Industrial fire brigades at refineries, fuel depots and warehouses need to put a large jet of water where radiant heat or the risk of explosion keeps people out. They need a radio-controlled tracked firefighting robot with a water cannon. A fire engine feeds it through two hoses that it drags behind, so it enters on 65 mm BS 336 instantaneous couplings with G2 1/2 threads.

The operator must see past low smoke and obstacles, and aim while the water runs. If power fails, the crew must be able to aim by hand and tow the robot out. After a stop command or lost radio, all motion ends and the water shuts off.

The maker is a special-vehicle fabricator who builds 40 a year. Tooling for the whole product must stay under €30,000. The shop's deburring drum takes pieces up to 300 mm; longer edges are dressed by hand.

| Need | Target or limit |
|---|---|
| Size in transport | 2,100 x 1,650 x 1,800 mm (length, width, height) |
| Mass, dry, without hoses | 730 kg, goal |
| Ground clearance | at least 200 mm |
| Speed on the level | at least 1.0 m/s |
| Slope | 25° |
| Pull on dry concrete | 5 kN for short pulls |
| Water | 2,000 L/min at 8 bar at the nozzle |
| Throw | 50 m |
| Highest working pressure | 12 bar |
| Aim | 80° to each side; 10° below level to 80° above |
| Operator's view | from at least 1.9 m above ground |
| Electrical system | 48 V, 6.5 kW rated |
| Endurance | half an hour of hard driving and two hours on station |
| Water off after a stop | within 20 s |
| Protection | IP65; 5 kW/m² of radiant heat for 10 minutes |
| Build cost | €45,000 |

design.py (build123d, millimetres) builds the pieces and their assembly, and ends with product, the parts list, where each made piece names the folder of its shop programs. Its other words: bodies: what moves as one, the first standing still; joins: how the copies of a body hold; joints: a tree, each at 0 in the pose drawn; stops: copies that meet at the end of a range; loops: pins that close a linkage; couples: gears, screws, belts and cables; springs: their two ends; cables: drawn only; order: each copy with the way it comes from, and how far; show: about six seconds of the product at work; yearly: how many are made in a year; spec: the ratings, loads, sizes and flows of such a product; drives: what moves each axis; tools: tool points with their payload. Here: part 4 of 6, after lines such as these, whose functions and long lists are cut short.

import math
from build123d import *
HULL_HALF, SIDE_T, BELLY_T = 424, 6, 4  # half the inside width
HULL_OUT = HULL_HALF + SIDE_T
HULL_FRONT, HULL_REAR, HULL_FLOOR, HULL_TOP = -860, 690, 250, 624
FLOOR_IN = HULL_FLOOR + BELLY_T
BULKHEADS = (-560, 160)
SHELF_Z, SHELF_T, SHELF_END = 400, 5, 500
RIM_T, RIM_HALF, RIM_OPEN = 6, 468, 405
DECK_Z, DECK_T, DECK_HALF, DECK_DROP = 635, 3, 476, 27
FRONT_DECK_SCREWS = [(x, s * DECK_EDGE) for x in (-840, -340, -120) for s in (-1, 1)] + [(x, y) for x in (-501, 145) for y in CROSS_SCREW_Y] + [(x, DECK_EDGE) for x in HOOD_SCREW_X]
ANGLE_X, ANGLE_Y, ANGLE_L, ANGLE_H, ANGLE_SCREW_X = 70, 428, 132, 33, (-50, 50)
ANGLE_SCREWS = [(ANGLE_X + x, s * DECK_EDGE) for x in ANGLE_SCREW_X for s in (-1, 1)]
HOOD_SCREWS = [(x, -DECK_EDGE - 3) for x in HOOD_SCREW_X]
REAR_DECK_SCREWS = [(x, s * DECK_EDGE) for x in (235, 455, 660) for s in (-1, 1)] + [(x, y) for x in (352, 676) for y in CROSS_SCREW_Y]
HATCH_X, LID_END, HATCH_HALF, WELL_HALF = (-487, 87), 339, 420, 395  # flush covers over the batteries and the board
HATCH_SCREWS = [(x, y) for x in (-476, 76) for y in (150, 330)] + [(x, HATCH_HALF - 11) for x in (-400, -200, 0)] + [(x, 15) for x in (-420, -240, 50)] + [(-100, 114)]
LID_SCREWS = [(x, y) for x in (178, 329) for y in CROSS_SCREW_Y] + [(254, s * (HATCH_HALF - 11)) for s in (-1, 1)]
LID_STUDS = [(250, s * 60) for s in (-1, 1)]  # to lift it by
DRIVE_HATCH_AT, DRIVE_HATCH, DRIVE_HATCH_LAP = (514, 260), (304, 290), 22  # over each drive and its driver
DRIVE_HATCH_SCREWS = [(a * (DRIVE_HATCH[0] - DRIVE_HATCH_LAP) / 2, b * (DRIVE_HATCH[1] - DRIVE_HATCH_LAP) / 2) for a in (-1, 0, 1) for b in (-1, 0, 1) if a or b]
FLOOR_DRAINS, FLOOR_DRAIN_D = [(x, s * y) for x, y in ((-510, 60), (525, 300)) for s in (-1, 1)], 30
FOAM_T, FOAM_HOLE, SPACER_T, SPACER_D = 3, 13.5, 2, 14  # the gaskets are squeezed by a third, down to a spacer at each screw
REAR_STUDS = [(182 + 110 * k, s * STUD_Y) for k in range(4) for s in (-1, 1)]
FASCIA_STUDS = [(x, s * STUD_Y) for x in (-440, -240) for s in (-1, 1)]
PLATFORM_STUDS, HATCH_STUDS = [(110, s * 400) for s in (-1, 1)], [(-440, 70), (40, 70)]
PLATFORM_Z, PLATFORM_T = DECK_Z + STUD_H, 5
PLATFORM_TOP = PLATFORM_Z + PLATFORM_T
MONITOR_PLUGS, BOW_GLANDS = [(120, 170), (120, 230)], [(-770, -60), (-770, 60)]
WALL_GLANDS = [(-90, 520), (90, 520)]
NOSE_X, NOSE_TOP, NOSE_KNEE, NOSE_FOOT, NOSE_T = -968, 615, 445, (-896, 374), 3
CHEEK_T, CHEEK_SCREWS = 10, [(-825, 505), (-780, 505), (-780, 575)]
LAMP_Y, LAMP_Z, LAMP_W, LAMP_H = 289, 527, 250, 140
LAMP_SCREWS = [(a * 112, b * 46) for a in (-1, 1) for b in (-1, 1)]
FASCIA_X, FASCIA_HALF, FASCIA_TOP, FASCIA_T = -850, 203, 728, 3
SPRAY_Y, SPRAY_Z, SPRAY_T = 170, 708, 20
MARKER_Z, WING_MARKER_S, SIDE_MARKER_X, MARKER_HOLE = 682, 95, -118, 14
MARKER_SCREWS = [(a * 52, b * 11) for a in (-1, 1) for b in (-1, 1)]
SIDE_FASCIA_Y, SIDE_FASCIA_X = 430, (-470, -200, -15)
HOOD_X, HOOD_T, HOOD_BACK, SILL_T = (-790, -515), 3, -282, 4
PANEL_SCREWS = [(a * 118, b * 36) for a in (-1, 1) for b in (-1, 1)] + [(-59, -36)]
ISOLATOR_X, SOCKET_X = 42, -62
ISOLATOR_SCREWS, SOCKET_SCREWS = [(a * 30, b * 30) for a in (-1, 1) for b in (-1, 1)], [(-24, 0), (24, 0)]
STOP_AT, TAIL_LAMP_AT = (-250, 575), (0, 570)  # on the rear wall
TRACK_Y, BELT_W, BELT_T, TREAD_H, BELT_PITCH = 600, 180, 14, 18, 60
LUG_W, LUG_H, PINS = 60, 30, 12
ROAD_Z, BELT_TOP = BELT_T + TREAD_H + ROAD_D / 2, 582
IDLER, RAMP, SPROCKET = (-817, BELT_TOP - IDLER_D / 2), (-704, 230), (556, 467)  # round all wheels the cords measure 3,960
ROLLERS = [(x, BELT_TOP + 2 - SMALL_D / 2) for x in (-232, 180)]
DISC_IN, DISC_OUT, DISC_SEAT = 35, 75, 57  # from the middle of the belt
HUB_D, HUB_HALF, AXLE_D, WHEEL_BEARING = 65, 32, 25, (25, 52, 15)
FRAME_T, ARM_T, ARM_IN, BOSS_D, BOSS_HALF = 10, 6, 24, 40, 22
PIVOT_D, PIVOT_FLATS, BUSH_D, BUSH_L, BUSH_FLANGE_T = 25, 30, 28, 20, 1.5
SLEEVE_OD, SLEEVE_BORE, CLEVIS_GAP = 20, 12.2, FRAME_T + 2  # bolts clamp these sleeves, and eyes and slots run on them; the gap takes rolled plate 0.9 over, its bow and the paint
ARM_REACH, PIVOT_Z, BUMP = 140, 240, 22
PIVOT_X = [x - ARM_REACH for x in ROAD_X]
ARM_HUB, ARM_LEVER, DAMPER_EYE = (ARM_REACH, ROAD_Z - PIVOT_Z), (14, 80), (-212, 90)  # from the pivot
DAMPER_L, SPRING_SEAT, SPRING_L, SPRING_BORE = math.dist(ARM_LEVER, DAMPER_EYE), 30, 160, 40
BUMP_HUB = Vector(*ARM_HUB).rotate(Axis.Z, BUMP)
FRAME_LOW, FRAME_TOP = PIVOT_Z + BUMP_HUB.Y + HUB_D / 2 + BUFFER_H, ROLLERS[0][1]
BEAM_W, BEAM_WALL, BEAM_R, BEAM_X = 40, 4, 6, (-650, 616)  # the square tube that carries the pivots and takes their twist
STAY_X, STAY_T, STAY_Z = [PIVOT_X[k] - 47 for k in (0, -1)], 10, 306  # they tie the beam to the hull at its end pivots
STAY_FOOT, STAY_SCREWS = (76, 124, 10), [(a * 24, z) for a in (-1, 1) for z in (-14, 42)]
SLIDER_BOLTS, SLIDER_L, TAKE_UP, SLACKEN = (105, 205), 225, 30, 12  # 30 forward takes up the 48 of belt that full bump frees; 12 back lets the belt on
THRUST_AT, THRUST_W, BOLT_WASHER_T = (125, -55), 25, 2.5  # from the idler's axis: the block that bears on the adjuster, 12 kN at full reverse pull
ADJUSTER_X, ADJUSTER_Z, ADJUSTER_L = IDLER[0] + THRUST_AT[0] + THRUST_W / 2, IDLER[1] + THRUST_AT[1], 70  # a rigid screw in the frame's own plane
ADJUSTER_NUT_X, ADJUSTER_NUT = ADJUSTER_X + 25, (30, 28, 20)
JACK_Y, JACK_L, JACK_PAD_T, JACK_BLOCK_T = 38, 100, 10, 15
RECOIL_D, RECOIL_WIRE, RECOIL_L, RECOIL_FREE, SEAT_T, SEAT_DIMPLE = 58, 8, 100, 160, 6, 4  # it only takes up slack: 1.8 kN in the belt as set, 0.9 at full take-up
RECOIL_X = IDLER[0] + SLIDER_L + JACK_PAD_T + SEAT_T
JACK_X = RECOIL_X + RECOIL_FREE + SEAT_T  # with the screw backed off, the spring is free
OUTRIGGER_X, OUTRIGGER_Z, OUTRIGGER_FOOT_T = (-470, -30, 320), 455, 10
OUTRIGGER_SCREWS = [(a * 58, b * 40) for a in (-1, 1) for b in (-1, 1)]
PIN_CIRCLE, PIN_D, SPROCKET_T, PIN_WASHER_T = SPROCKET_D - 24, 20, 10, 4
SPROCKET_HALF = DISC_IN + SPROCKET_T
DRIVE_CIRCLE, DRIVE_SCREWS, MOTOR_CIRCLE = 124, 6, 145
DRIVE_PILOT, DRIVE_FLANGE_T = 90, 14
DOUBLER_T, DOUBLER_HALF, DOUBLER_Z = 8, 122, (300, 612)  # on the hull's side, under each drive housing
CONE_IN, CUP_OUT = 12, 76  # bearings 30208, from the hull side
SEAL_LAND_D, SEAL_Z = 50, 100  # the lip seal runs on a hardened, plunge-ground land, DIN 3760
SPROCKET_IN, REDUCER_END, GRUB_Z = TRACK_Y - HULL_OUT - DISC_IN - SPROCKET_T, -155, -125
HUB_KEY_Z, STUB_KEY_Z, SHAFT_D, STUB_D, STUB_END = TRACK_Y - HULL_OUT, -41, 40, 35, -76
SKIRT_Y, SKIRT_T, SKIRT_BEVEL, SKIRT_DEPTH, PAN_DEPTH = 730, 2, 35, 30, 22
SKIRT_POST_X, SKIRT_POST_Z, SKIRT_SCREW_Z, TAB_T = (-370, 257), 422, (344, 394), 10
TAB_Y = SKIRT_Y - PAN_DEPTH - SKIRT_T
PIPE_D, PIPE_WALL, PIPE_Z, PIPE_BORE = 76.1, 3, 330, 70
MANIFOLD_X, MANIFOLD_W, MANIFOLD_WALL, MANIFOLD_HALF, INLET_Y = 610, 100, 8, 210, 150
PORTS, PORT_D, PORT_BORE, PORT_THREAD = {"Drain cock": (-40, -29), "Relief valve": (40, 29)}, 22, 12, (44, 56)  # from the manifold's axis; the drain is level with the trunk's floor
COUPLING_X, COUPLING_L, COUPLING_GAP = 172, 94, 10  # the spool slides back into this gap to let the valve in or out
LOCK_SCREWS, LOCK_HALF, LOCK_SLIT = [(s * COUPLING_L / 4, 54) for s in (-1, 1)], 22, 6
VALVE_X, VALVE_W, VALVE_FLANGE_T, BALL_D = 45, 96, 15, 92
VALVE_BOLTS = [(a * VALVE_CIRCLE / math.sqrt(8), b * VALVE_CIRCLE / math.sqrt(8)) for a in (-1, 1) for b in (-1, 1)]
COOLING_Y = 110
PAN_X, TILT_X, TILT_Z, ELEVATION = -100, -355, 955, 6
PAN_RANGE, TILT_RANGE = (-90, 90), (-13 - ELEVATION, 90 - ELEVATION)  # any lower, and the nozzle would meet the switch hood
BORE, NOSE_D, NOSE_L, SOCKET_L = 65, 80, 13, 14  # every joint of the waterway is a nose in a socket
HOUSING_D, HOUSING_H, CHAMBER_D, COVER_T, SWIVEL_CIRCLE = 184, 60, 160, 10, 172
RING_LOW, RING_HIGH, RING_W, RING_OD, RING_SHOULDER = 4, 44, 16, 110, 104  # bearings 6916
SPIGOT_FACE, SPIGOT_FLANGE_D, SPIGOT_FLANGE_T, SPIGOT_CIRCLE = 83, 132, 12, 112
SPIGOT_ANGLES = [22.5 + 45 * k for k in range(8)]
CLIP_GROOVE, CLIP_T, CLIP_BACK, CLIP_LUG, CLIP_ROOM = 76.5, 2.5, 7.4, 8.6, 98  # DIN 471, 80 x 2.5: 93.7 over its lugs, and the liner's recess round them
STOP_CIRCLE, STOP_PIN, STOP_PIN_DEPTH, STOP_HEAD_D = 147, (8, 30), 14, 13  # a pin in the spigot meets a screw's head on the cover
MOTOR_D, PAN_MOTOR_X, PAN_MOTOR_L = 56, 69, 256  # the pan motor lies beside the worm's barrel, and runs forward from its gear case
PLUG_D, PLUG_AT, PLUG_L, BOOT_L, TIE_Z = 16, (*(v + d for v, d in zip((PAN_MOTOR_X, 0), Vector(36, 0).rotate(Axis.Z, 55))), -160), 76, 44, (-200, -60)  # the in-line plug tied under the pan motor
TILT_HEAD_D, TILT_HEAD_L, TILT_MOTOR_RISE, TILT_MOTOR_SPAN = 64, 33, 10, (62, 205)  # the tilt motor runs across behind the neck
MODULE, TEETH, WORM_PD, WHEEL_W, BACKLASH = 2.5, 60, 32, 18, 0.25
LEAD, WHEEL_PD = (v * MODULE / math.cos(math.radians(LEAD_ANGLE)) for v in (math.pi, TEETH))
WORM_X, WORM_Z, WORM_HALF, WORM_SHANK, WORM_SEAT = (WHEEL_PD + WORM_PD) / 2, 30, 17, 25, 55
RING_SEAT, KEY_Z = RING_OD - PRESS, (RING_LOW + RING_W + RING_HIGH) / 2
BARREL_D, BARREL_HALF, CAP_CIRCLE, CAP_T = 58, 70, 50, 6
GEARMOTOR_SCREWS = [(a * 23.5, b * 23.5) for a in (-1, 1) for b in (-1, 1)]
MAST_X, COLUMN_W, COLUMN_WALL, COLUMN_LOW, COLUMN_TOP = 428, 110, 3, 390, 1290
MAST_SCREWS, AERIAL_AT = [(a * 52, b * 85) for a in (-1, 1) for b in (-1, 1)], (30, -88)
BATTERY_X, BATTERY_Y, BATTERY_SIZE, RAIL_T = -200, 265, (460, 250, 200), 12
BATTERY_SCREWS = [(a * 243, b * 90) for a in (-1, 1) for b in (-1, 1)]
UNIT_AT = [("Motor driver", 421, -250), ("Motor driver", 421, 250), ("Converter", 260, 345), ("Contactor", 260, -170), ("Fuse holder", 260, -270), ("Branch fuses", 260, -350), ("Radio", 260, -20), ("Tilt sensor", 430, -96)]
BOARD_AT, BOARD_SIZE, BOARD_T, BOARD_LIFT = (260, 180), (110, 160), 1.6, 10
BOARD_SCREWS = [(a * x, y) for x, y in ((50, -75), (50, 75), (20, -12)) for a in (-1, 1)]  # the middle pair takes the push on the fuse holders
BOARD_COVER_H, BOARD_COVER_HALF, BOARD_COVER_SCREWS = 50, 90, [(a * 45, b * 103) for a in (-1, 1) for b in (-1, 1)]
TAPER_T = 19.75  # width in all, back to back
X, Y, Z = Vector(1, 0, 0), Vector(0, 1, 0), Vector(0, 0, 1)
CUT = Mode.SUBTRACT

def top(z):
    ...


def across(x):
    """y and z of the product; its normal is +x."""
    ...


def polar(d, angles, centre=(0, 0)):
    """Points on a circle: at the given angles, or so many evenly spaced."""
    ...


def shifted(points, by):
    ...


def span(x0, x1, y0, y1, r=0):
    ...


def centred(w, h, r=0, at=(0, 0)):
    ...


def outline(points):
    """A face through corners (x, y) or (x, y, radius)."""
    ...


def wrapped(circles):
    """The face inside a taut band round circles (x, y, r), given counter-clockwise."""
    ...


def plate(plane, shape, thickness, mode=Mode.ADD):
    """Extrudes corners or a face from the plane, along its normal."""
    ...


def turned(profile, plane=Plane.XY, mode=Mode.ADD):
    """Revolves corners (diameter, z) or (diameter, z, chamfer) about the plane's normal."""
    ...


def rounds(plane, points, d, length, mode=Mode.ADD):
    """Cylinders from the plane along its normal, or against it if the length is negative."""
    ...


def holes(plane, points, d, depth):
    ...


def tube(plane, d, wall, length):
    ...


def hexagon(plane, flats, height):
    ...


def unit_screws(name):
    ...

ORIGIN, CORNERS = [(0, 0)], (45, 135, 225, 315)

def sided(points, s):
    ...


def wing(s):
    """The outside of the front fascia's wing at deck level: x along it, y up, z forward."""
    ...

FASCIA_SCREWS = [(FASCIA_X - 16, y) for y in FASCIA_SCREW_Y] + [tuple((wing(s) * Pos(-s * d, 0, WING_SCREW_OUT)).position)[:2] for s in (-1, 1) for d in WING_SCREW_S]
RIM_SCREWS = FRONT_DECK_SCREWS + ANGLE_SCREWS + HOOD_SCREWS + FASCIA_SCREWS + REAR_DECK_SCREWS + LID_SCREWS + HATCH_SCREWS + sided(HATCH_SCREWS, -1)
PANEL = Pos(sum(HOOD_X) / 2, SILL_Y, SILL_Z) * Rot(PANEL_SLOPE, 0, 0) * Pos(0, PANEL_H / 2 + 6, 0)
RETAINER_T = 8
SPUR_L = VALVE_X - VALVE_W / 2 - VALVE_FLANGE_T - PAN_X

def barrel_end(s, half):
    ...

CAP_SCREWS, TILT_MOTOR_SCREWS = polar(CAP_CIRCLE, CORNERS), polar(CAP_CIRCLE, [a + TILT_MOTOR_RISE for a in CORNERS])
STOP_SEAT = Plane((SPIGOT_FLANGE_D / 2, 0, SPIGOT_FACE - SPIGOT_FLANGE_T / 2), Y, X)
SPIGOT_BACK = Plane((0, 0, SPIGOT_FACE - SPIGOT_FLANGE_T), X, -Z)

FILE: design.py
def make_plug_boot():
    with BuildPart() as part:
        turned([(0, 0), (PLUG_D, 0, 1), (PLUG_D, BOOT_L, 3), (0, BOOT_L)])
    return part.part


def make_cable_tie():
    loop = lambda out: wrapped([(PAN_MOTOR_X, 0, MOTOR_D / 2 + out), (*PLUG_AT[:2], PLUG_D / 2 + out)])
    with BuildPart() as part:
        plate(top(0), loop(1.4), 7.6)
        plate(top(0), loop(0), 7.6, CUT)
    return part.part


def make_standoff():
    with BuildPart() as part:
        hexagon(top(0), 5.5, BOARD_LIFT)
        rounds(top(0), ORIGIN, 3, -5)
        holes(top(BOARD_LIFT), ORIGIN, 3, -7)
    return part.part


# ================================================================ Standard parts
FLATS = {4: 7, 5: 8, 6: 10, 8: 13, 10: 16, 12: 18, 16: 24}
SOCKET = {3: 2.5, 4: 3, 5: 4, 6: 5, 8: 6, 10: 8, 12: 10}


def make_screw(standard, d, length):
    with BuildPart() as part:
        if standard == "ISO4017":
            high = {8: 5.3, 10: 6.4, 12: 7.5, 16: 10}[d]
            hexagon(top(0), FLATS[d], high)
            turned([(0, 0), (FLATS[d] * 1.2, 0), (FLATS[d] * 1.2, high - 0.058 * FLATS[d]), (FLATS[d], high), (0, high)], mode=Mode.INTERSECT)
        elif standard == "ISO4762":
            high, head = d, {3: 5.5, 4: 7, 5: 8.5, 6: 10, 8: 13, 10: 16, 12: 18}[d]
            turned([(0, 0), (head, 0), (head, d, d / 10), (0, d)])
        elif standard == "ISO10642":
            high = 0
            turned([(0, 0), (2.24 * d, 0), (d, -0.62 * d), (0, -0.62 * d)])
        else:
            high, head = 0.55 * d, {3: 5.7, 4: 7.6, 5: 9.5, 6: 10.5, 8: 14}[d]
            revolve(Plane.XZ * outline([(0, 0), (head / 2, 0), (head / 2, high, 0.8 * high), (0, high)]), Axis.Z)
        turned([(0, 0), (d, 0), (d, -length, 0.07 * d), (0, -length)])
        if standard != "ISO4017":
            key = SOCKET[d] * (1 if standard == "ISO4762" else 0.8)
            plate(top(high), polar(key / math.cos(math.pi / 6), 6), -0.35 * d, CUT)
    return part.part


def make_shoulder_screw():  # ISO 7379, 8 x 10, M6
    with BuildPart() as part:
        turned([(0, -11), (6, -11), (6, 0), (7.98, 0), (7.98, 10), (13, 10), (13, 15.5, 0.5), (0, 15.5)])
        plate(top(15.5), polar(4.6, 6), -3, CUT)
    return part.part


def make_set_screw():  # ISO 4026 M6 x 12
    with BuildPart() as part:
        turned([(0, 0), (6, 0, 0.5), (6, -12, 1), (0, -12)])
        plate(top(0), polar(3.46, 6), -2.5, CUT)
    return part.part


def make_nut(d, flats, height, collar=0):
    with BuildPart() as part:
        hexagon(top(0), flats, height)
        if collar:
            rounds(top(height), ORIGIN, 0.9 * flats, collar)
        holes(top(0), ORIGIN, d, height + collar)
    return part.part


def make_ring(bore, outside, width):
    """A washer, or one ring of a ball bearing."""
    with BuildPart() as part:
        tube(top(0), outside, (outside - bore) / 2, width)
    return part.part


def make_o_ring(bore):
    with BuildPart() as part:
        Torus(bore / 2 + 1.5, 1.5)
    return part.part


def make_circlip():  # DIN 471, 80 x 2.5
    with BuildPart() as part:
        plate(top(0), span(-CLIP_GROOVE, 0, -15, 15), CLIP_T)  # lugs
        rounds(top(0), ORIGIN, CLIP_GROOVE + 2 * CLIP_LUG, CLIP_T, Mode.INTERSECT)
        rounds(top(0), [(2, 0)], CLIP_GROOVE + 2 * (CLIP_BACK - 2), CLIP_T)  # it tapers from its back
        holes(top(0), ORIGIN, CLIP_GROOVE, CLIP_T)
        holes(top(0), polar(CLIP_GROOVE + CLIP_LUG, (167, 193)), 3, CLIP_T)
        plate(top(0), span(-CLIP_GROOVE, 0, -4, 4), CLIP_T, CUT)
    return part.part


def make_pivot_bush():
    with BuildPart() as part:
        turned([(PIVOT_D + 0.04, -BUSH_L), (BUSH_D, -BUSH_L, 0.5), (BUSH_D, 0), (35, 0), (35, BUSH_FLANGE_T), (PIVOT_D + 0.04, BUSH_FLANGE_T)])
    return part.part


def make_stop_pin():
    d, length = STOP_PIN[0] + 0.01, STOP_PIN[1]  # m6
    with BuildPart() as part:
        turned([(0, 0), (d, 0, 0.6), (d, length, 0.6), (0, length)])
    return part.part


def make_key(key):
    with BuildPart() as part:
        plate(across(0), centred(key[0], key[2], key[0] / 2), key[1])
    return part.part


# ================================================================ Layout: where each copy sits, what it moves with, and when it goes in
PLACES, BODIES, JOINS, JOINTS, GROUPS, ORDER = {}, {"hull": []}, [], [], [], []
STOPS, LOOPS, COUPLES, SPRINGS, DRIVES, WHEELS, SCREWS = [], [], [], [], [], [], {}
SCREW_NAMES = {"ISO4762": "Cap screw", "ISO7380": "Button screw", "ISO4017": "Bolt", "ISO10642": "Countersunk screw"}
SIDES = {"left": -1, "right": 1}
HERE = Location()
LOCK_WASHER_T = {12: 2.5, 16: 3.4}


def at(origin, z=Z, x=None):
    return Location(Plane(origin, x or (Y if abs(Vector(z).X) > 0.9 else X), z))


def axis_of(place):
    return Plane(place).z_dir


def put(piece, place=HERE, body="hull"):
    PLACES.setdefault(piece, []).append(place)
    BODIES.setdefault(body, []).append(name := f"{piece}-{len(PLACES[piece])}")
    return name


def step(steps, names, *moves, **more):
    """One step of assembly; the moves lead from the copies' place outward."""
    way = {"from": moves[0].normalized(), "travel": moves[0].length} if len(moves) == 1 else {"path": list(moves)} if moves else {}
    steps.append({"put": [names] if isinstance(names, str) else list(names), **way, **more})


def fit(steps, piece, place, *moves, body="hull", **joins):
    """Places a copy, gives it a step of its own, and joins it: weld=[...], press=[...]."""
    step(steps, name := put(piece, place, body), *moves)
    JOINS.extend([name, other, kind] for kind, others in joins.items() for other in others)
    return name


def fit_many(steps, piece, places, travel, body="hull", then=()):
    """Copies that all go in along their own z."""
    step(steps, names := [put(piece, p, body) for p in places], axis_of(places[0]) * travel, *then)
    return names


def screw(steps, standard, d, length, face, points=ORIGIN, body="hull", then=()):
    """Screws without a lock nut or washer go in with sealing thread locker, which is not listed as a join"""
    SCREWS[piece := f"{SCREW_NAMES[standard]} M{d}x{length}"] = (standard, d, length)
    return fit_many(steps, piece, [face * Pos(*p) for p in points], length + 2, body, then)


def group(name):
    GROUPS.append({"group": name, "steps": (steps := [])})
    return steps


def joint(name, kind, on, origin, axis, **more):
    JOINTS.append({"name": name, "type": kind, "on": on, "moves": name, "at": Vector(origin), "axis": Vector(axis), **more})


def bearing(steps, name, place, move, housing, shaft):
    """Both rings of a ball bearing; housing and shaft are the bodies that they go with."""
    step(steps, rings := [put(f"{name} outer ring", place, housing), put(f"{name} inner ring", place, shaft)], move)
    return rings


def o_ring(steps, piece, place, body):
    step(steps, put(piece, place, body), in_place="opened")


def gland(steps, face, wall, piece="Cable gland", then=()):
    fit_many(steps, piece, [face], 14)
    fit_many(steps, "Gland nut", [face * Pos(0, 0, -wall) * Rot(180, 0, 0)], 12, then=then)


def gasket(piece, on, face, screws):
    """Self-adhesive foam that grips a spacer in each of its screw holes, so that nothing drops when the cover is lifted."""
    fit(ORDER, piece, face, Z * 50, glue=[on])
    fit_many(ORDER, "Spacer washer", [face * Pos(*p) for p in screws], 20)


def lock_nuts(steps, d, back, points, travel):
    fit_many(steps, f"Lock nut M{d}", [back * Pos(*p) * Rot(180, 0, 0) for p in points], travel)


def marker(steps, face):
    step(steps, [put("Marker lamp", face), put("Amber lens", face)], axis_of(face) * 30)
    screw(steps, "ISO7380", 4, 16, face * Pos(0, 0, 8), MARKER_SCREWS)
    lock_nuts(steps, 4, face * Pos(0, 0, -FASCIA_T), MARKER_SCREWS, 8)


def end_bolt(steps, d, length, face, body):
    """The bolt in the end of a turning shaft, on a wedge-locking washer."""
    fit_many(steps, f"Lock washer M{d}", [face], 20, body)
    screw(steps, "ISO4017", d, length, face * Pos(0, 0, LOCK_WASHER_T[d]), body=body)


def lay_hull():
    """The welded tub with its pipework; all seams MIG, the stainless ones TIG."""
    steps = group("manifold")
    manifold = fit(steps, "Manifold", Pos(MANIFOLD_X, 0, PIPE_Z))
    for s in (-1, 1):
        fit(steps, "Manifold cap", at((MANIFOLD_X, s * MANIFOLD_HALF, PIPE_Z), Y * s), Y * s * 30, weld=[manifold])
    flange_x, rear = VALVE_X + VALVE_W / 2, lambda y, z=0: at((MANIFOLD_X + MANIFOLD_W / 2, y, PIPE_Z + z), X, -Z)
    trunk = fit(steps, "Trunk pipe", at((COUPLING_X + COUPLING_GAP / 2, 0, PIPE_Z), X), X * -30, weld=[manifold])
    stubs = [fit(steps, "Port stub", rear(*p), X * 30, weld=[manifold]) for p in PORTS.values()]
    stubs += [fit(steps, "Inlet stub", rear(s * INLET_Y), X * 30, weld=[manifold]) for s in (-1, 1)]
    steps = group("spool")
    spool = fit(steps, "Spool pipe", at((flange_x + VALVE_FLANGE_T, 0, PIPE_Z), X))
    fit(steps, "Valve flange", at((flange_x, 0, PIPE_Z), X), X * -30, weld=[spool])
    steps = group("riser")
    riser = fit(steps, "Riser pipe", Pos(PAN_X, 0, PIPE_Z))
    fit(steps, "Riser flange", Pos(PAN_X, 0, PLATFORM_TOP), Z * 50, weld=[riser])
    rim = fit(steps, "Rim", Pos(0, 0, HULL_TOP), Z * -360, weld=[riser])
    spur = fit(steps, "Spur pipe", at((PAN_X, 0, PIPE_Z), X, Z), X * 90, weld=[riser])
    fit(steps, "Valve flange", at((PAN_X + SPUR_L, 0, PIPE_Z), X), X * 30, weld=[spur])
    saddle = fit(steps, "Stool saddle", HERE, X * -60, weld=[riser, rim])  # stainless to steel with 309L filler
    keel = fit(steps, "Stool keel", HERE, X * -60, weld=[riser, rim, saddle])

    belly = fit(ORDER, "Belly", HERE)
    sides = [fit(ORDER, "Hull side", Pos(0, y, 0), Y * s * 50, weld=[belly]) for s, y in ((-1, -HULL_HALF), (1, HULL_OUT))]
    for s, y, wall in zip((-1, 1), (-HULL_OUT, HULL_OUT + DOUBLER_T), sides):  # centred on the pilot hole by a mandrel, and welded all round
        fit(ORDER, "Drive doubler", Pos(0, y, 0), Y * s * 30, weld=[wall])
    for x, y in BATTERY_SCREWS:
        fit(ORDER, "Battery rail", Pos(BATTERY_X + x, math.copysign(BATTERY_Y, y), FLOOR_IN), Z * 400, weld=[belly])
    step(ORDER, "@manifold", X * -62, Z * 400)  # pressure-tested on the bench; its stubs are welded to the wall from outside
    JOINS.extend([stub, belly, "weld"] for stub in stubs)
    walls = [fit(ORDER, "Bulkhead", Pos(x, 0, 0), Z * 400, weld=[belly, *sides]) for x in BULKHEADS]
    fit(ORDER, "Shelf", HERE, Z * 260, weld=[*sides, walls[1]])
    step(ORDER, "@riser", Z * 400)
    JOINS.extend([rim, wall, "weld"] for wall in (belly, *sides))
    JOINS.extend([*pair, "weld"] for pair in ((saddle, belly), (keel, belly), (keel, walls[0])))  # through the battery wells
    for x, y in FLOOR_DRAINS:
        fit(ORDER, "Floor drain", Pos(x, y, FLOOR_IN), Z * 30, snap=[belly])
    steps = group("coupling")
    fit(steps, "Pipe coupling", Pos(COUPLING_X, 0, PIPE_Z), clamp=[trunk, spool])
    screw(steps, "ISO4762", 8, 40, Pos(COUPLING_X, 0, PIPE_Z + LOCK_HALF), LOCK_SCREWS)
    step(ORDER, "@coupling", X * -110, Y * 250, X * -80, Z * 420)
    step(ORDER, "@spool", X * -60, Z * 15, Y * 250, X * -80, Z * 420)

    valve = Pos(VALVE_X, 0, PIPE_Z)
    steps = group("main valve")
    step(steps, parts := [put("Main valve body", valve), put("Main valve ball", valve, "valve")])
    for s in (-1, 1):
        fit(steps, "O-ring 75x3", valve * at((s * (VALVE_W / 2 - 0.8), 0, 0), X), X * s * 10)
    step(ORDER, "@main valve", Z * 15, Y * 250, X * -80, Z * 420)
    joint("valve", "hinge", "hull", valve.position, Z, range=[0, 90])
    DRIVES.append({"joint": "valve", "by": parts, "rated": 55, "peak": 60, "speed": 6})
    for face in (at((flange_x + VALVE_FLANGE_T, 0, PIPE_Z), X), at((PAN_X + SPUR_L, 0, PIPE_Z), -X)):
        for s, bolts in ((-1, VALVE_BOLTS[:2]), (1, VALVE_BOLTS[2:])):
            screw(ORDER, "ISO4017", 16, 35, face, bolts, then=[Y * s * 200, Z * 20, X * -160, Z * 400])
    fit(ORDER, "Cooling valve", at((MANIFOLD_X - MANIFOLD_W / 2, COOLING_Y, PIPE_Z), -X), X * -12, Y * 170, X * 90, Z * 350)
    for piece, p in PORTS.items():  # with the main valve open, the cock empties monitor, riser and trunk
        fit(ORDER, piece, rear(*p) * Pos(0, 0, PORT_THREAD[0]), X * 20)
    for s in (-1, 1):
        stub = at((MANIFOLD_X + MANIFOLD_W / 2, s * INLET_Y, PIPE_Z), X)
        fit(ORDER, "Inlet washer", stub * Pos(0, 0, 80), X * 20)  # 3 thick, squeezed to 2.5
        fit(ORDER, "Hose coupling", stub * Pos(0, 0, 55), X * 40)
    for y, z in WALL_GLANDS:
        gland(ORDER, at((HULL_FRONT, y, z), -X), BELLY_T, then=[X * 120, Z * 200])


def wheel_station(steps, outer, name, place, hub, carrier, disc):
    """A live axle in two bearings, and a dished disc on each end of it; the outer disc has steps of its own, after the belt."""
    out, width, flip = axis_of(place), WHEEL_BEARING[2], Rot(180, 0, 0)
    rings = bearing(steps, "Wheel bearing", place * Pos(0, 0, HUB_HALF - width), out * 20, carrier, name)
    axle = fit(steps, "Axle", place, out * -95, body=name)
    rings += bearing(steps, "Wheel bearing", place * flip * Pos(0, 0, HUB_HALF - width), out * -45, carrier, name)
    JOINS.extend([ring, hub, "press"] for ring in rings[::2])
    discs = []
    for when, face in ((outer, place), (steps, place * flip)):
        discs += fit_many(when, disc, [face], 30, name)
        fit_many(when, "Clamp washer M12", [face * Pos(0, 0, DISC_SEAT)], 22, name)
        end_bolt(when, 12, 25, face * Pos(0, 0, DISC_SEAT + 5), name)
    joint(name, "hinge", carrier, place.position, Y)
    WHEELS.append((name, discs[0]))


def lay_track(label, s):
    out, mid = Y * s, s * TRACK_Y
    lateral = lambda x, z, y=0: at((x, mid + s * y, z), out)
    arms, outer_discs, tensioner = [], [], f"{label} tensioner"
    for k, x in enumerate(PIVOT_X, 1):
        steps = group(arm := f"{label} arm {k}")
        hub = fit(steps, "Wheel hub", lateral(x + ARM_REACH, ROAD_Z), body=arm)
        along = Vector(ARM_HUB[0], 0, ARM_HUB[1]).normalized()
        web = fit(steps, "Arm web", at((x, mid, PIVOT_Z), along.cross(Y), along), along * -20, body=arm, weld=[hub])
        for way in (-1, 1):
            fit(steps, "Arm plate", Pos(x, mid + way * (ARM_IN + ARM_T / 2), PIVOT_Z), Y * way * 20, body=arm, weld=[hub, web])
        arms.append((arm, x, hub))
    steps = group(f"{label} slider")
    idler_hub = fit(steps, "Wheel hub", lateral(*IDLER), body=tensioner)
    sliders = {way: fit(steps, "Idler slider", Pos(IDLER[0], mid + way * (CLEVIS_GAP + FRAME_T) / 2, IDLER[1]), Y * way * 35, body=tensioner, weld=[idler_hub]) for way in (-1, 1)}
    pad = fit(steps, "Jack pad", at((IDLER[0] + SLIDER_L, mid, IDLER[1]), X, out), X * 30, body=tensioner, weld=[sliders[s]])
    jack = lambda x, way=X: at((x, mid + s * JACK_Y, IDLER[1]), way, Z)
    fit(steps, "Spring seat", jack(RECOIL_X), X * 30, body=tensioner, weld=[pad])

    steps = group(f"{label} frame")
    beam = fit(steps, "Frame beam", Pos(0, mid, FRAME_LOW + BEAM_W / 2))
    bosses = [fit(steps, "Pivot boss", lateral(x, PIVOT_Z), Z * -30, weld=[beam]) for x in PIVOT_X]
    frame = fit(steps, "Track frame", Pos(0, mid, 0), out * 40, weld=[beam])
    fixed_hubs = [fit(steps, "Wheel hub", lateral(*p), out * 45, weld=[frame]) for p in (RAMP, *ROLLERS)]
    fit(steps, "Jack block", at((JACK_X, mid, IDLER[1]), X, out), out * 30, weld=[frame])
    adjuster = lambda x: at((x, mid, ADJUSTER_Z), X, out)
    fit(steps, "Adjuster nut", adjuster(ADJUSTER_NUT_X), out * 30, weld=[frame])
    for x in STAY_X:
        stay = fit(steps, "Frame stay", Pos(x, s * (HULL_OUT + STAY_FOOT[2]), 0) * Rot(0, 0, 90 - 90 * s), out * -50, weld=[beam])
        fit(steps, "Stay foot", Pos(x, s * (HULL_OUT + STAY_FOOT[2] / 2), STAY_Z), out * -30, weld=[stay])
    for x in OUTRIGGER_X:
        box = fit(steps, "Outrigger", at((x, s * (HULL_OUT + OUTRIGGER_FOOT_T), OUTRIGGER_Z), out), out * -30, weld=[frame])
        fit(steps, "Outrigger foot", at((x, s * HULL_OUT, OUTRIGGER_Z), out), out * -30, weld=[box])
    for x in SKIRT_POST_X:
        post = fit(steps, "Skirt post", lateral(x, SKIRT_POST_Z, FRAME_T / 2), out * 30, weld=[frame])
        fit(steps, "Skirt tab", Pos(x, s * (TAB_Y - TAB_T / 2), 0), out * 30, weld=[post])
    bolts, grip = [(x, 0) for x in SLIDER_BOLTS], CLEVIS_GAP / 2 + FRAME_T
    guides = fit_many(steps, "Guide sleeve", [lateral(*IDLER) * Pos(*p) for p in bolts], 20, tensioner)
    bolts.append((THRUST_AT[0], -s * THRUST_AT[1]))
    thrust = fit(steps, "Thrust block", lateral(*IDLER) * Pos(*bolts[-1]), out * 20, body=tensioner)
    step(steps, f"@{label} slider", X * -260)
    fit_many(steps, "Washer M12", [lateral(*IDLER, grip) * Pos(*p) for p in bolts], 10, tensioner)  # they keep the tips 3.5 off the idler
    screw(steps, "ISO4017", 12, 50, lateral(*IDLER, grip + BOLT_WASHER_T), bolts, tensioner)
    fit_many(steps, "Lock nut M12", [lateral(*IDLER, -grip) * Pos(*p) * Rot(180, 0, 0) for p in bolts], 24, tensioner)
    joint(tensioner, "slide", "hull", lateral(*IDLER).position, X, range=[-TAKE_UP, 0], holds_by="load")  # the belt holds it against its spring
    fit(steps, "Nut M12", adjuster(ADJUSTER_NUT_X + ADJUSTER_NUT[2]), X * 6, out * 40)
    SCREWS[piece := f"Bolt M12x{ADJUSTER_L}"] = ("ISO4017", 12, ADJUSTER_L)
    backstop = fit(steps, piece, adjuster(ADJUSTER_X + ADJUSTER_L), X * 58, out * 40)  # once the spring has drawn the belt taut, it is run up to the block and locked
    STOPS.extend({"joint": tensioner, "at": end, "between": pair} for end, pair in ((-TAKE_UP, [guides[0], frame]), (0, [thrust, backstop])))
    for (arm, x, hub), boss in zip(arms, bosses):
        pivot = lateral(x, PIVOT_Z)
        for face in (pivot, pivot * Rot(180, 0, 0)):
            fit(steps, "Pivot bush", face * Pos(0, 0, BOSS_HALF), axis_of(face) * 25, press=[boss])
        buffer = fit(steps, "Bump stop", Pos(x + BUMP_HUB.X, mid, FRAME_LOW), Z * -25)
        eye, lever = (Vector(x + dx, mid, PIVOT_Z + dz) for dx, dz in (DAMPER_EYE, ARM_LEVER))
        way = (lever - eye).normalized()
        place, tube_, rod = at(eye, way, Y.cross(way)), f"{arm} damper", f"{arm} rod"
        unit = "End damper" if x in (PIVOT_X[0], PIVOT_X[-1]) else "Damper"
        spring, cheek = put(f"{unit} spring", place * Pos(0, 0, SPRING_SEAT), tube_), CLEVIS_GAP / 2 + 6
        fit(steps, "Guide sleeve", at(eye, out), out * 20, body=tube_)
        step(steps, [put(f"{unit} body", place, tube_), put(f"{unit} rod", place, rod), spring], way * 36, out * 45)
        screw(steps, "ISO4017", 12, 40, at(eye + out * cheek, out), body=tube_)
        fit_many(steps, "Lock nut M12", [at(eye - out * cheek, -out)], 22, tube_)
        fit(steps, "Eye sleeve", at(lever, out), out * 55, body=arm)
        step(steps, f"@{arm}", Z * -130)
        grip = ARM_IN + ARM_T
        fit(steps, "Pivot pin", pivot, out * 90, body=arm)
        fit_many(steps, "Clamp washer M12", [pivot * Rot(180, 0, 0) * Pos(0, 0, grip)], 26, arm)
        fit_many(steps, "Lock nut M12", [pivot * Rot(180, 0, 0) * Pos(0, 0, grip + 5)], 24, arm)
        screw(steps, "ISO4017", 12, 80, at(lever + out * grip, out), body=arm)
        fit_many(steps, "Lock nut M12", [at(lever - out * grip, -out)], 24, arm)
        joint(arm, "hinge", "hull", pivot.position, -Y, range=[0, BUMP])
        joint(tube_, "hinge", "hull", eye, Y)
        joint(rod, "slide", tube_, eye, way)
        LOOPS.append({"between": [rod, arm], "at": lever, "axis": Y})
        STOPS.append({"joint": arm, "at": BUMP, "between": [hub, buffer]})
        SPRINGS.append({"copy": spring, "from": [tube_, eye + way * SPRING_SEAT], "to": [rod, eye + way * (SPRING_SEAT + SPRING_L)]})
    for k, (arm, x, hub) in enumerate(arms, 1):
        wheel_station(steps, outer_discs, f"{label} wheel {k}", lateral(x + ARM_REACH, ROAD_Z), hub, arm, "Road wheel")
    for name, p, hub in zip(("ramp wheel", "front roller", "rear roller"), (RAMP, *ROLLERS), fixed_hubs):
        wheel_station(steps, outer_discs, f"{label} {name}", lateral(*p), hub, "hull", "Roller")
    wheel_station(steps, outer_discs, f"{label} idler", lateral(*IDLER), idler_hub, tensioner, "Idler")

    track, rotor, drive = f"{label} track", f"{label} motor", at((SPROCKET[0], s * HULL_OUT, SPROCKET[1]), out)
    steps = group(f"{label} drive")
    reducer = [put("Reducer case", drive), put("Reducer output", drive, track), put("Reducer input", drive, rotor)]
    step(steps, reducer)
    face = drive * Pos(0, 0, REDUCER_END)
    step(steps, motor := [put("Drive motor", face * Rot(0, 0, 90 + 90 * s)), put("Drive motor rotor", face, rotor)], out * -60)
    screw(steps, "ISO4762", 8, 25, face * Pos(0, 0, -12) * Rot(180, 0, 0), polar(MOTOR_CIRCLE, CORNERS))
    fit(steps, "Set screw", drive * at((13.5 + 12, 0, GRUB_Z), X), X * 60, body=rotor)
    steps = group(f"{label} housing")
    housing = fit(steps, "Drive housing", drive)
    inner, outer = drive * Pos(0, 0, CONE_IN + TAPER_T) * Rot(180, 0, 0), drive * Pos(0, 0, CUP_OUT)
    step(steps, rings := [put("Taper bearing cup", outer), put("Taper bearing cone", outer, track)], out * 40)
    shaft = fit(steps, "Drive shaft", drive, out * 190, body=track)
    step(steps, more := [put("Taper bearing cup", inner), put("Taper bearing cone", inner, track)], out * -115)
    JOINS.extend([ring, seat, "press"] for ring, seat in zip(rings + more, (housing, shaft) * 2))
    fit(steps, "Shaft nut", drive * Pos(0, 0, CONE_IN) * Rot(180, 0, 0), out * -95, body=track)
    fit(steps, "Shaft seal", drive * Pos(0, 0, SEAL_Z), out * 120, press=[housing])
    fit(steps, "Stub key", drive * Pos(STUB_D / 2 - 5, 0, STUB_KEY_Z), X * 12, body=track, press=[shaft])
    fit(steps, "Hub key", drive * Pos(SHAFT_D / 2 - 5, 0, HUB_KEY_Z), X * 12, body=track, press=[shaft])
    centre = lateral(*SPROCKET)
    fit(outer_discs, "Sprocket disc", centre * Pos(0, 0, DISC_IN), out * 30, body=track)
    fit_many(outer_discs, "Thick washer M8", [centre * Pos(*p, SPROCKET_HALF) for p in polar(PIN_CIRCLE, PINS)], 18, track)
    screw(outer_discs, "ISO4017", 8, 16, centre * Pos(0, 0, SPROCKET_HALF + PIN_WASHER_T), polar(PIN_CIRCLE, PINS), track)

    step(ORDER, f"@{label} frame", out * 260)
    for x in OUTRIGGER_X:
        screw(ORDER, "ISO4762", 10, 16, at((x, s * HULL_HALF, OUTRIGGER_Z), -out), OUTRIGGER_SCREWS, then=[out * -30, Z * 260])
    for x, aside in zip(STAY_X, (out * -30, out * -30 + X * 170)):
        screw(ORDER, "ISO4762", 10, 16, at((x, s * HULL_HALF, STAY_Z), -out), sided(STAY_SCREWS, s), then=[aside, Z * 400])
    step(ORDER, f"@{label} drive", out * -24, Z * 260)
    step(ORDER, f"@{label} housing", out * 95)  # its flange is bedded in sealant
    fit(ORDER, "Set screw", drive * at((0.025 - STUB_D / 2 - 12, 0, STUB_KEY_Z), -X), X * -60, body=track)
    screw(ORDER, "ISO4762", 10, 45, drive * Pos(0, 0, DOUBLER_T + DRIVE_FLANGE_T), polar(DRIVE_CIRCLE, DRIVE_SCREWS))
    sprocket = fit(ORDER, "Sprocket", centre, out * 140, body=track)
    belt = fit(ORDER, "Track belt", Pos(0, mid, 0), out * 220)  # it slides on while the outer discs are off and the idler is free
    spring, seat_x = fit(ORDER, "Recoil spring", jack(RECOIL_X), X * 14, out * 90), RECOIL_X + RECOIL_L
    fit(ORDER, "Spring seat", jack(seat_x, -X), X * 14, out * 90)
    fit(ORDER, "Nut M12", jack(JACK_X + JACK_BLOCK_T), X * 4, out * 90)
    screw(ORDER, "ISO4017", 12, JACK_L, jack(seat_x + SEAT_T - SEAT_DIMPLE + JACK_L), then=[out * 90])  # it is run in last, when all discs are on
    ORDER.extend(outer_discs)
    fit_many(ORDER, "Sprocket retainer", [centre * Pos(0, 0, SPROCKET_HALF)], 20, track)
    end_bolt(ORDER, 16, 40, centre * Pos(0, 0, SPROCKET_HALF + RETAINER_T), track)
    SPRINGS.append({"copy": spring, "from": [tensioner, jack(RECOIL_X).position], "to": ["hull", jack(seat_x).position]})
    joint(track, "hinge", "hull", centre.position, Y)
    joint(rotor, "hinge", "hull", drive.position, Y)
    COUPLES.append({"follows": rotor, "drive": track, "ratio": 30, "between": [reducer[2], reducer[1]], "unit": True})
    # The sprocket's pins drive the belt by its lugs, and the belt turns the wheels.
    COUPLES.extend({"follows": name, "drive": track, "between": [wheel, sprocket], "belt": belt} for name, wheel in WHEELS if name.startswith(label))
    DRIVES.append({"joint": track, "by": motor, "rated": 260, "peak": 700, "speed": 600, "brake": True})  # 9.5 N m x 30 x 0.92; 1.2 m/s


def lay_electrics():
    for s in (-1, 1):
        place = Pos(BATTERY_X, s * BATTERY_Y, FLOOR_IN + RAIL_T)
        fit(ORDER, "Battery", place, Z * 400)
        screw(ORDER, "ISO4762", 8, 12, place * Pos(0, 0, 4), BATTERY_SCREWS)
    for name, x, y in UNIT_AT:
        fit(ORDER, name, Pos(x, y, SHELF_Z), Z * 140, Vector(4 if x > LID_END else -6, math.copysign(20, -y)), Z * 110)
        screw(ORDER, "ISO4762", 5, 10, Pos(x, y, SHELF_Z + 4), unit_screws(name))
    place = Pos(*BOARD_AT, SHELF_Z)
    fit_many(ORDER, "Board standoff", [place * Pos(*p) for p in BOARD_SCREWS], 20)
    fit(ORDER, "Controller board", place * Pos(0, 0, BOARD_LIFT), Z * 140, X * -6, Z * 110)
    screw(ORDER, "ISO4762", 3, 6, place * Pos(0, 0, BOARD_LIFT + BOARD_T), BOARD_SCREWS)
    fit(ORDER, "Board cover", place, Z * 140, X * -6, Z * 110)
    screw(ORDER, "ISO4762", 5, 8, place * Pos(0, 0, 2), BOARD_COVER_SCREWS)
    face = at((HULL_REAR, *STOP_AT), X)
    fit(ORDER, "Emergency stop", face, X * 50)
    fit(ORDER, "Stop button nut", face * Pos(0, 0, -BELLY_T) * Rot(180, 0, 0), X * -45, Z * 90)
    face = at((HULL_REAR, *TAIL_LAMP_AT), X)
    step(ORDER, [put("Tail lamp", face), put("Tail lens", face)], X * 30)
    screw(ORDER, "ISO7380", 4, 12, face * Pos(0, 0, 8), MARKER_SCREWS)

def lay_deck():
    steps = group("bumper")
    nose = fit(steps, "Nose panel", HERE)
    for s, y in ((-1, -HULL_OUT), (1, HULL_OUT + CHEEK_T)):
        fit(steps, "Tow cheek", Pos(0, y, 0), Y * s * 30, weld=[nose])
    for s in (-1, 1):
        face = at((NOSE_X, s * LAMP_Y, LAMP_Z), -X)
        step(steps, [put("Headlamp", face), put("Headlamp reflector", face)], X * -100)
        fit(steps, "Lamp guard", face * Pos(0, 0, 7), X * -90)
        screw(steps, "ISO7380", 5, 20, face * Pos(0, 0, 10), LAMP_SCREWS)
        lock_nuts(steps, 5, face * Pos(0, 0, -NOSE_T), LAMP_SCREWS, 10)
    step(ORDER, "@bumper", X * -150)
    for s in (-1, 1):
        screw(ORDER, "ISO4762", 10, 16, at((0, s * HULL_HALF, 0), Y * -s), [(x, s * z) for x, z in CHEEK_SCREWS], then=[Y * -s * 90, Z * 170])

    rim, deck = Pos(0, 0, HULL_TOP + RIM_T), Pos(0, 0, DECK_Z)
    gasket("Deck gasket", "Rim-1", rim, RIM_SCREWS)

    def cover(name, piece, place, studs):
        steps = group(name)
        sheet = fit(steps, piece, place)
        JOINS.extend([stud, sheet, "weld"] for stud in fit_many(steps, "Deck stud", [deck * Pos(*p) for p in studs], 20))
        return steps, sheet

    steps, front = cover("front deck", "Front deck", HERE, FASCIA_STUDS + PLATFORM_STUDS)
    sill = fit(steps, "Hood sill", HERE, Z * 30, weld=[front])
    walls = [fit(steps, "Hood wall", Pos(x, 0, 0), Z * 150, weld=[sill, front]) for x in (HOOD_X[0], HOOD_X[1] - HOOD_T)]
    fit(steps, "Hood roof", HERE, Z * 150, weld=[*walls, sill, front])
    for piece, points in (("Bulkhead plug", MONITOR_PLUGS), ("Cable gland", BOW_GLANDS)):
        for p in points:
            gland(steps, deck * Pos(*p), DECK_T, piece)
    normal, face = axis_of(PANEL), PANEL * Pos(0, 0, 2)
    fit(steps, "Switch panel", PANEL, Y * -120)  # bedded in sealant
    screw(steps, "ISO7380", 4, 6, face, PANEL_SCREWS)
    place = face * Pos(ISOLATOR_X, 0)
    step(steps, [put("Isolator", place), put("Isolator knob", place)], normal * 23, Y * -150)
    screw(steps, "ISO7380", 4, 12, place * Pos(0, 0, 5), ISOLATOR_SCREWS[::2])
    for s, p in zip((-1, 1), ISOLATOR_SCREWS[1::2]):
        screw(steps, "ISO7380", 4, 12, place * Pos(0, 0, 5), [p], then=[X * s * 12, Y * -150])
    fit(steps, "Charge socket", face * Pos(SOCKET_X, 0), normal * 30, Y * -150)
    screw(steps, "ISO7380", 4, 10, face * Pos(SOCKET_X, 0, 3), SOCKET_SCREWS)
    steps, rear = cover("rear deck", "Rear deck", HERE, REAR_STUDS)
    hatches = [deck * Pos(*p) for s in (-1, 1) for p in sided([DRIVE_HATCH_AT], s)]
    seats = [deck * Pos(*p) for p in shifted(MAST_SCREWS, (MAST_X, 0))] + [hatch * Pos(*p) for hatch in hatches for p in DRIVE_HATCH_SCREWS]
    nuts = fit_many(steps, "Weld nut M6", [seat * Pos(0, 0, -DECK_T) * Rot(180, 0, 0) for seat in seats], 10)
    JOINS.extend([nut, rear, "weld"] for nut in nuts)
    for name, screws in (("front deck", FRONT_DECK_SCREWS), ("rear deck", REAR_DECK_SCREWS)):
        step(ORDER, f"@{name}", Z * 80)
        screw(ORDER, "ISO7380", 6, 12, deck, screws)
    screw(ORDER, "ISO7380", 6, 16, deck * Pos(0, 0, SILL_T), HOOD_SCREWS)
    for s in (-1, 1):
        fit(ORDER, "Deck angle", deck * Pos(ANGLE_X, 0) * Rot(0, 0, 90 - 90 * s), Z * 50)
    screw(ORDER, "ISO7380", 6, 14, deck * Pos(0, 0, DECK_T), ANGLE_SCREWS)
    for hatch in hatches:
        gasket("Hatch gasket", rear, hatch, DRIVE_HATCH_SCREWS)
        fit(ORDER, "Drive hatch", hatch * Pos(0, 0, SPACER_T), Z * 40)
        screw(ORDER, "ISO7380", 6, 14, hatch * Pos(0, 0, SPACER_T + DECK_T), DRIVE_HATCH_SCREWS)
    cover("service lid", "Service lid", HERE, LID_STUDS)
    step(ORDER, "@service lid", Z * 40)
    screw(ORDER, "ISO7380", 6, 12, deck, LID_SCREWS)
    for label, s in SIDES.items():
        turn = Rot(90 - 90 * s, 0, 0)
        cover(f"{label} hatch", "Battery hatch", deck * Pos(0, 0, -DECK_T / 2) * turn, sided(HATCH_STUDS, s))
        step(ORDER, f"@{label} hatch", Z * 60)
        screw(ORDER, "ISO7380", 6, 12, deck, sided(HATCH_SCREWS, s))
        fit(ORDER, "Platform", Pos(0, 0, PLATFORM_Z + PLATFORM_T / 2) * turn, Z * 140)
        screw(ORDER, "ISO7380", 8, 20, Pos(0, 0, PLATFORM_TOP), sided(HATCH_STUDS + PLATFORM_STUDS[1:], s))

    fit(ORDER, "Front fascia", HERE, Z * 150)
    screw(ORDER, "ISO7380", 6, 14, deck * Pos(0, 0, FASCIA_T), FASCIA_SCREWS)
    for s in (-1, 1):
        marker(ORDER, wing(s) * Pos(-s * WING_MARKER_S, MARKER_Z - DECK_Z))
        fit(ORDER, "Spray post", at((FASCIA_X, s * SPRAY_Y, 0), -X, -Y), Z * 110)
        screw(ORDER, "ISO4762", 5, 12, at((FASCIA_X + FASCIA_T, s * SPRAY_Y, 660), X), [(-14, 0), (14, 0)])
        fit(ORDER, "Spray head", at((FASCIA_X - SPRAY_T, s * SPRAY_Y, SPRAY_Z), -X), X * -30)
        fit(ORDER, "Hose fitting", at((FASCIA_X, s * SPRAY_Y, SPRAY_Z), X), X * 20)

    for label, s in SIDES.items():
        fit(ORDER, f"{label.title()} fascia", HERE, Z * 110)
        screw(ORDER, "ISO7380", 8, 20, Pos(0, 0, PLATFORM_TOP + FASCIA_T), [p for p in FASCIA_STUDS if p[1] * s > 0])
        marker(ORDER, at((SIDE_MARKER_X, s * SIDE_FASCIA_Y, MARKER_Z), Y * s))
        steps = group(f"{label} skirt")
        skirt = fit(steps, f"{label.title()} skirt", HERE)
        fit(steps, f"{label.title()} skirt pan", HERE, Y * s * -50, weld=[skirt])
        step(ORDER, f"@{label} skirt", Y * s * 60)
        face, points = at((0, s * (TAB_Y + SKIRT_T), 0), Y * s), [(x, -s * z) for x in SKIRT_POST_X for z in SKIRT_SCREW_Z]
        fit_many(ORDER, "Washer M10", [face * Pos(*p) for p in points], 30)
        screw(ORDER, "ISO4017", 10, 16, face * Pos(0, 0, 2), points)


def lay_swivel(name, place, housing_body, spigot_body, cover_name, cap_name, stops, half, clock=0):
    """Pan and tilt share this unit: a hollow spigot on two thin bearings, turned by a worm."""
    steps, up, worm_body, motor_name = group(f"{name} cover"), axis_of(place), f"{name} worm", f"{name.title()} gearmotor"
    cover = fit(steps, cover_name, place, body=housing_body)
    heads = screw(steps, "ISO4762", 8, 12, place * Pos(0, 0, HOUSING_H + COVER_T), polar(STOP_CIRCLE, stops), housing_body)
    steps, inner = group(f"{name} swivel"), place * Rot(0, 0, clock)
    spigot = fit(steps, f"{name.title()} spigot", inner, body=spigot_body)
    pin = fit(steps, "Stop pin", inner * STOP_SEAT.location * Pos(0, 0, -STOP_PIN_DEPTH), Plane(inner).x_dir * 30, body=spigot_body, press=[spigot])
    if name == "tilt":  # the cover hides these screws
        fit(steps, "Outlet elbow", JET, up * 30, body=spigot_body)
        screw(steps, "ISO10642", 6, 25, inner * SPIGOT_BACK.location, polar(SPIGOT_CIRCLE, SPIGOT_ANGLES), spigot_body)
    step(steps, f"@{name} cover", up * -95)
    STOPS.extend({"joint": name, "at": end, "between": [pin, head]} for end, head in zip({"pan": PAN_RANGE, "tilt": TILT_RANGE}[name], heads))
    rings = bearing(steps, "Swivel bearing", place * Pos(0, 0, RING_HIGH), up * -75, housing_body, spigot_body)
    for seat in (inner, inner * Rot(0, 0, 180)):
        fit(steps, "Wheel key", seat * Pos(NOSE_D / 2 - 3.5, 0, KEY_Z), Plane(seat).x_dir * 60, body=spigot_body, press=[spigot])
    wheel = fit(steps, "Worm wheel", inner, up * -65, body=spigot_body)
    rings += bearing(steps, "Swivel bearing", place * Pos(0, 0, RING_LOW), up * -35, housing_body, spigot_body)
    step(steps, put("Circlip", place * Pos(0, 0, RING_LOW - CLIP_T), spigot_body), up * -25)
    JOINS.append([BODIES[spigot_body][-1], spigot, "snap"])
    housing = fit(steps, f"{name.title()} housing", place, up * -80, body=housing_body)
    JOINS.extend([ring, seat, "press"] for ring, seat in zip(rings, (cover, spigot, housing, spigot)))
    for z in (-7, SPIGOT_FACE + NOSE_L - 6):
        o_ring(steps, "O-ring 75x3", place * Pos(0, 0, z), spigot_body)
    cap_end, motor_end = (place * barrel_end(s, half).location for s in (1, -1))
    shaft = motor_end * Pos(0, 0, -half)
    worm = put("Worm", shaft * Rot(0, 0, 180), worm_body)  # a gap faces a tooth of the wheel
    step(steps, worm, axis_of(motor_end) * (half + 75), lead=LEAD, at=shaft.position)
    for end in (cap_end, motor_end):
        rings = bearing(steps, "Worm bearing", end * Pos(0, 0, WORM_SEAT - half), axis_of(end) * (half - 50), housing_body, worm_body)
        JOINS.extend([ring, seat, "press"] for ring, seat in zip(rings, (housing, worm)))
    fit(steps, cap_name, cap_end, axis_of(cap_end) * (half - 50), body=housing_body)
    screw(steps, "ISO4762", 4, 12, cap_end * Pos(0, 0, CAP_T), CAP_SCREWS, housing_body)
    case = motor_end * Rot(0, 0, TILT_MOTOR_RISE if name == "tilt" else 0)
    motor = [put(motor_name, case, housing_body), put(f"{motor_name} shaft", motor_end, worm_body)]
    if name == "tilt":
        motor.append(put(f"{motor_name} spindle", case, "tilt handwheel"))
    step(steps, motor, axis_of(motor_end) * (30 if name == "tilt" else PAN_MOTOR_L + 10))
    screw(steps, "ISO4762", 4, 12, motor_end * Pos(0, 0, 6), TILT_MOTOR_SCREWS if name == "tilt" else GEARMOTOR_SCREWS, housing_body, then=[axis_of(motor_end) * 110])
    joint(worm_body, "hinge", housing_body, shaft.position, axis_of(motor_end))
    COUPLES.append({"follows": worm_body, "drive": name, "ratio": TEETH, "between": [worm, wheel]})
    return steps, case, motor


def handwheel(steps, piece, seat, wheel, body):
    fit_many(steps, piece, [seat], 25, body)
    fit_many(steps, "Large washer M6", [seat * Pos(0, 0, wheel[2])], 20, body)
    screw(steps, "ISO7380", 6, 12, seat * Pos(0, 0, wheel[2] + 1.6), body=body)


JET = Pos(TILT_X, 0, TILT_Z) * Rot(0, ELEVATION, 0) * at((0, 0, 0), -X, Y)
MAST = Pos(MAST_X, 0, 0)
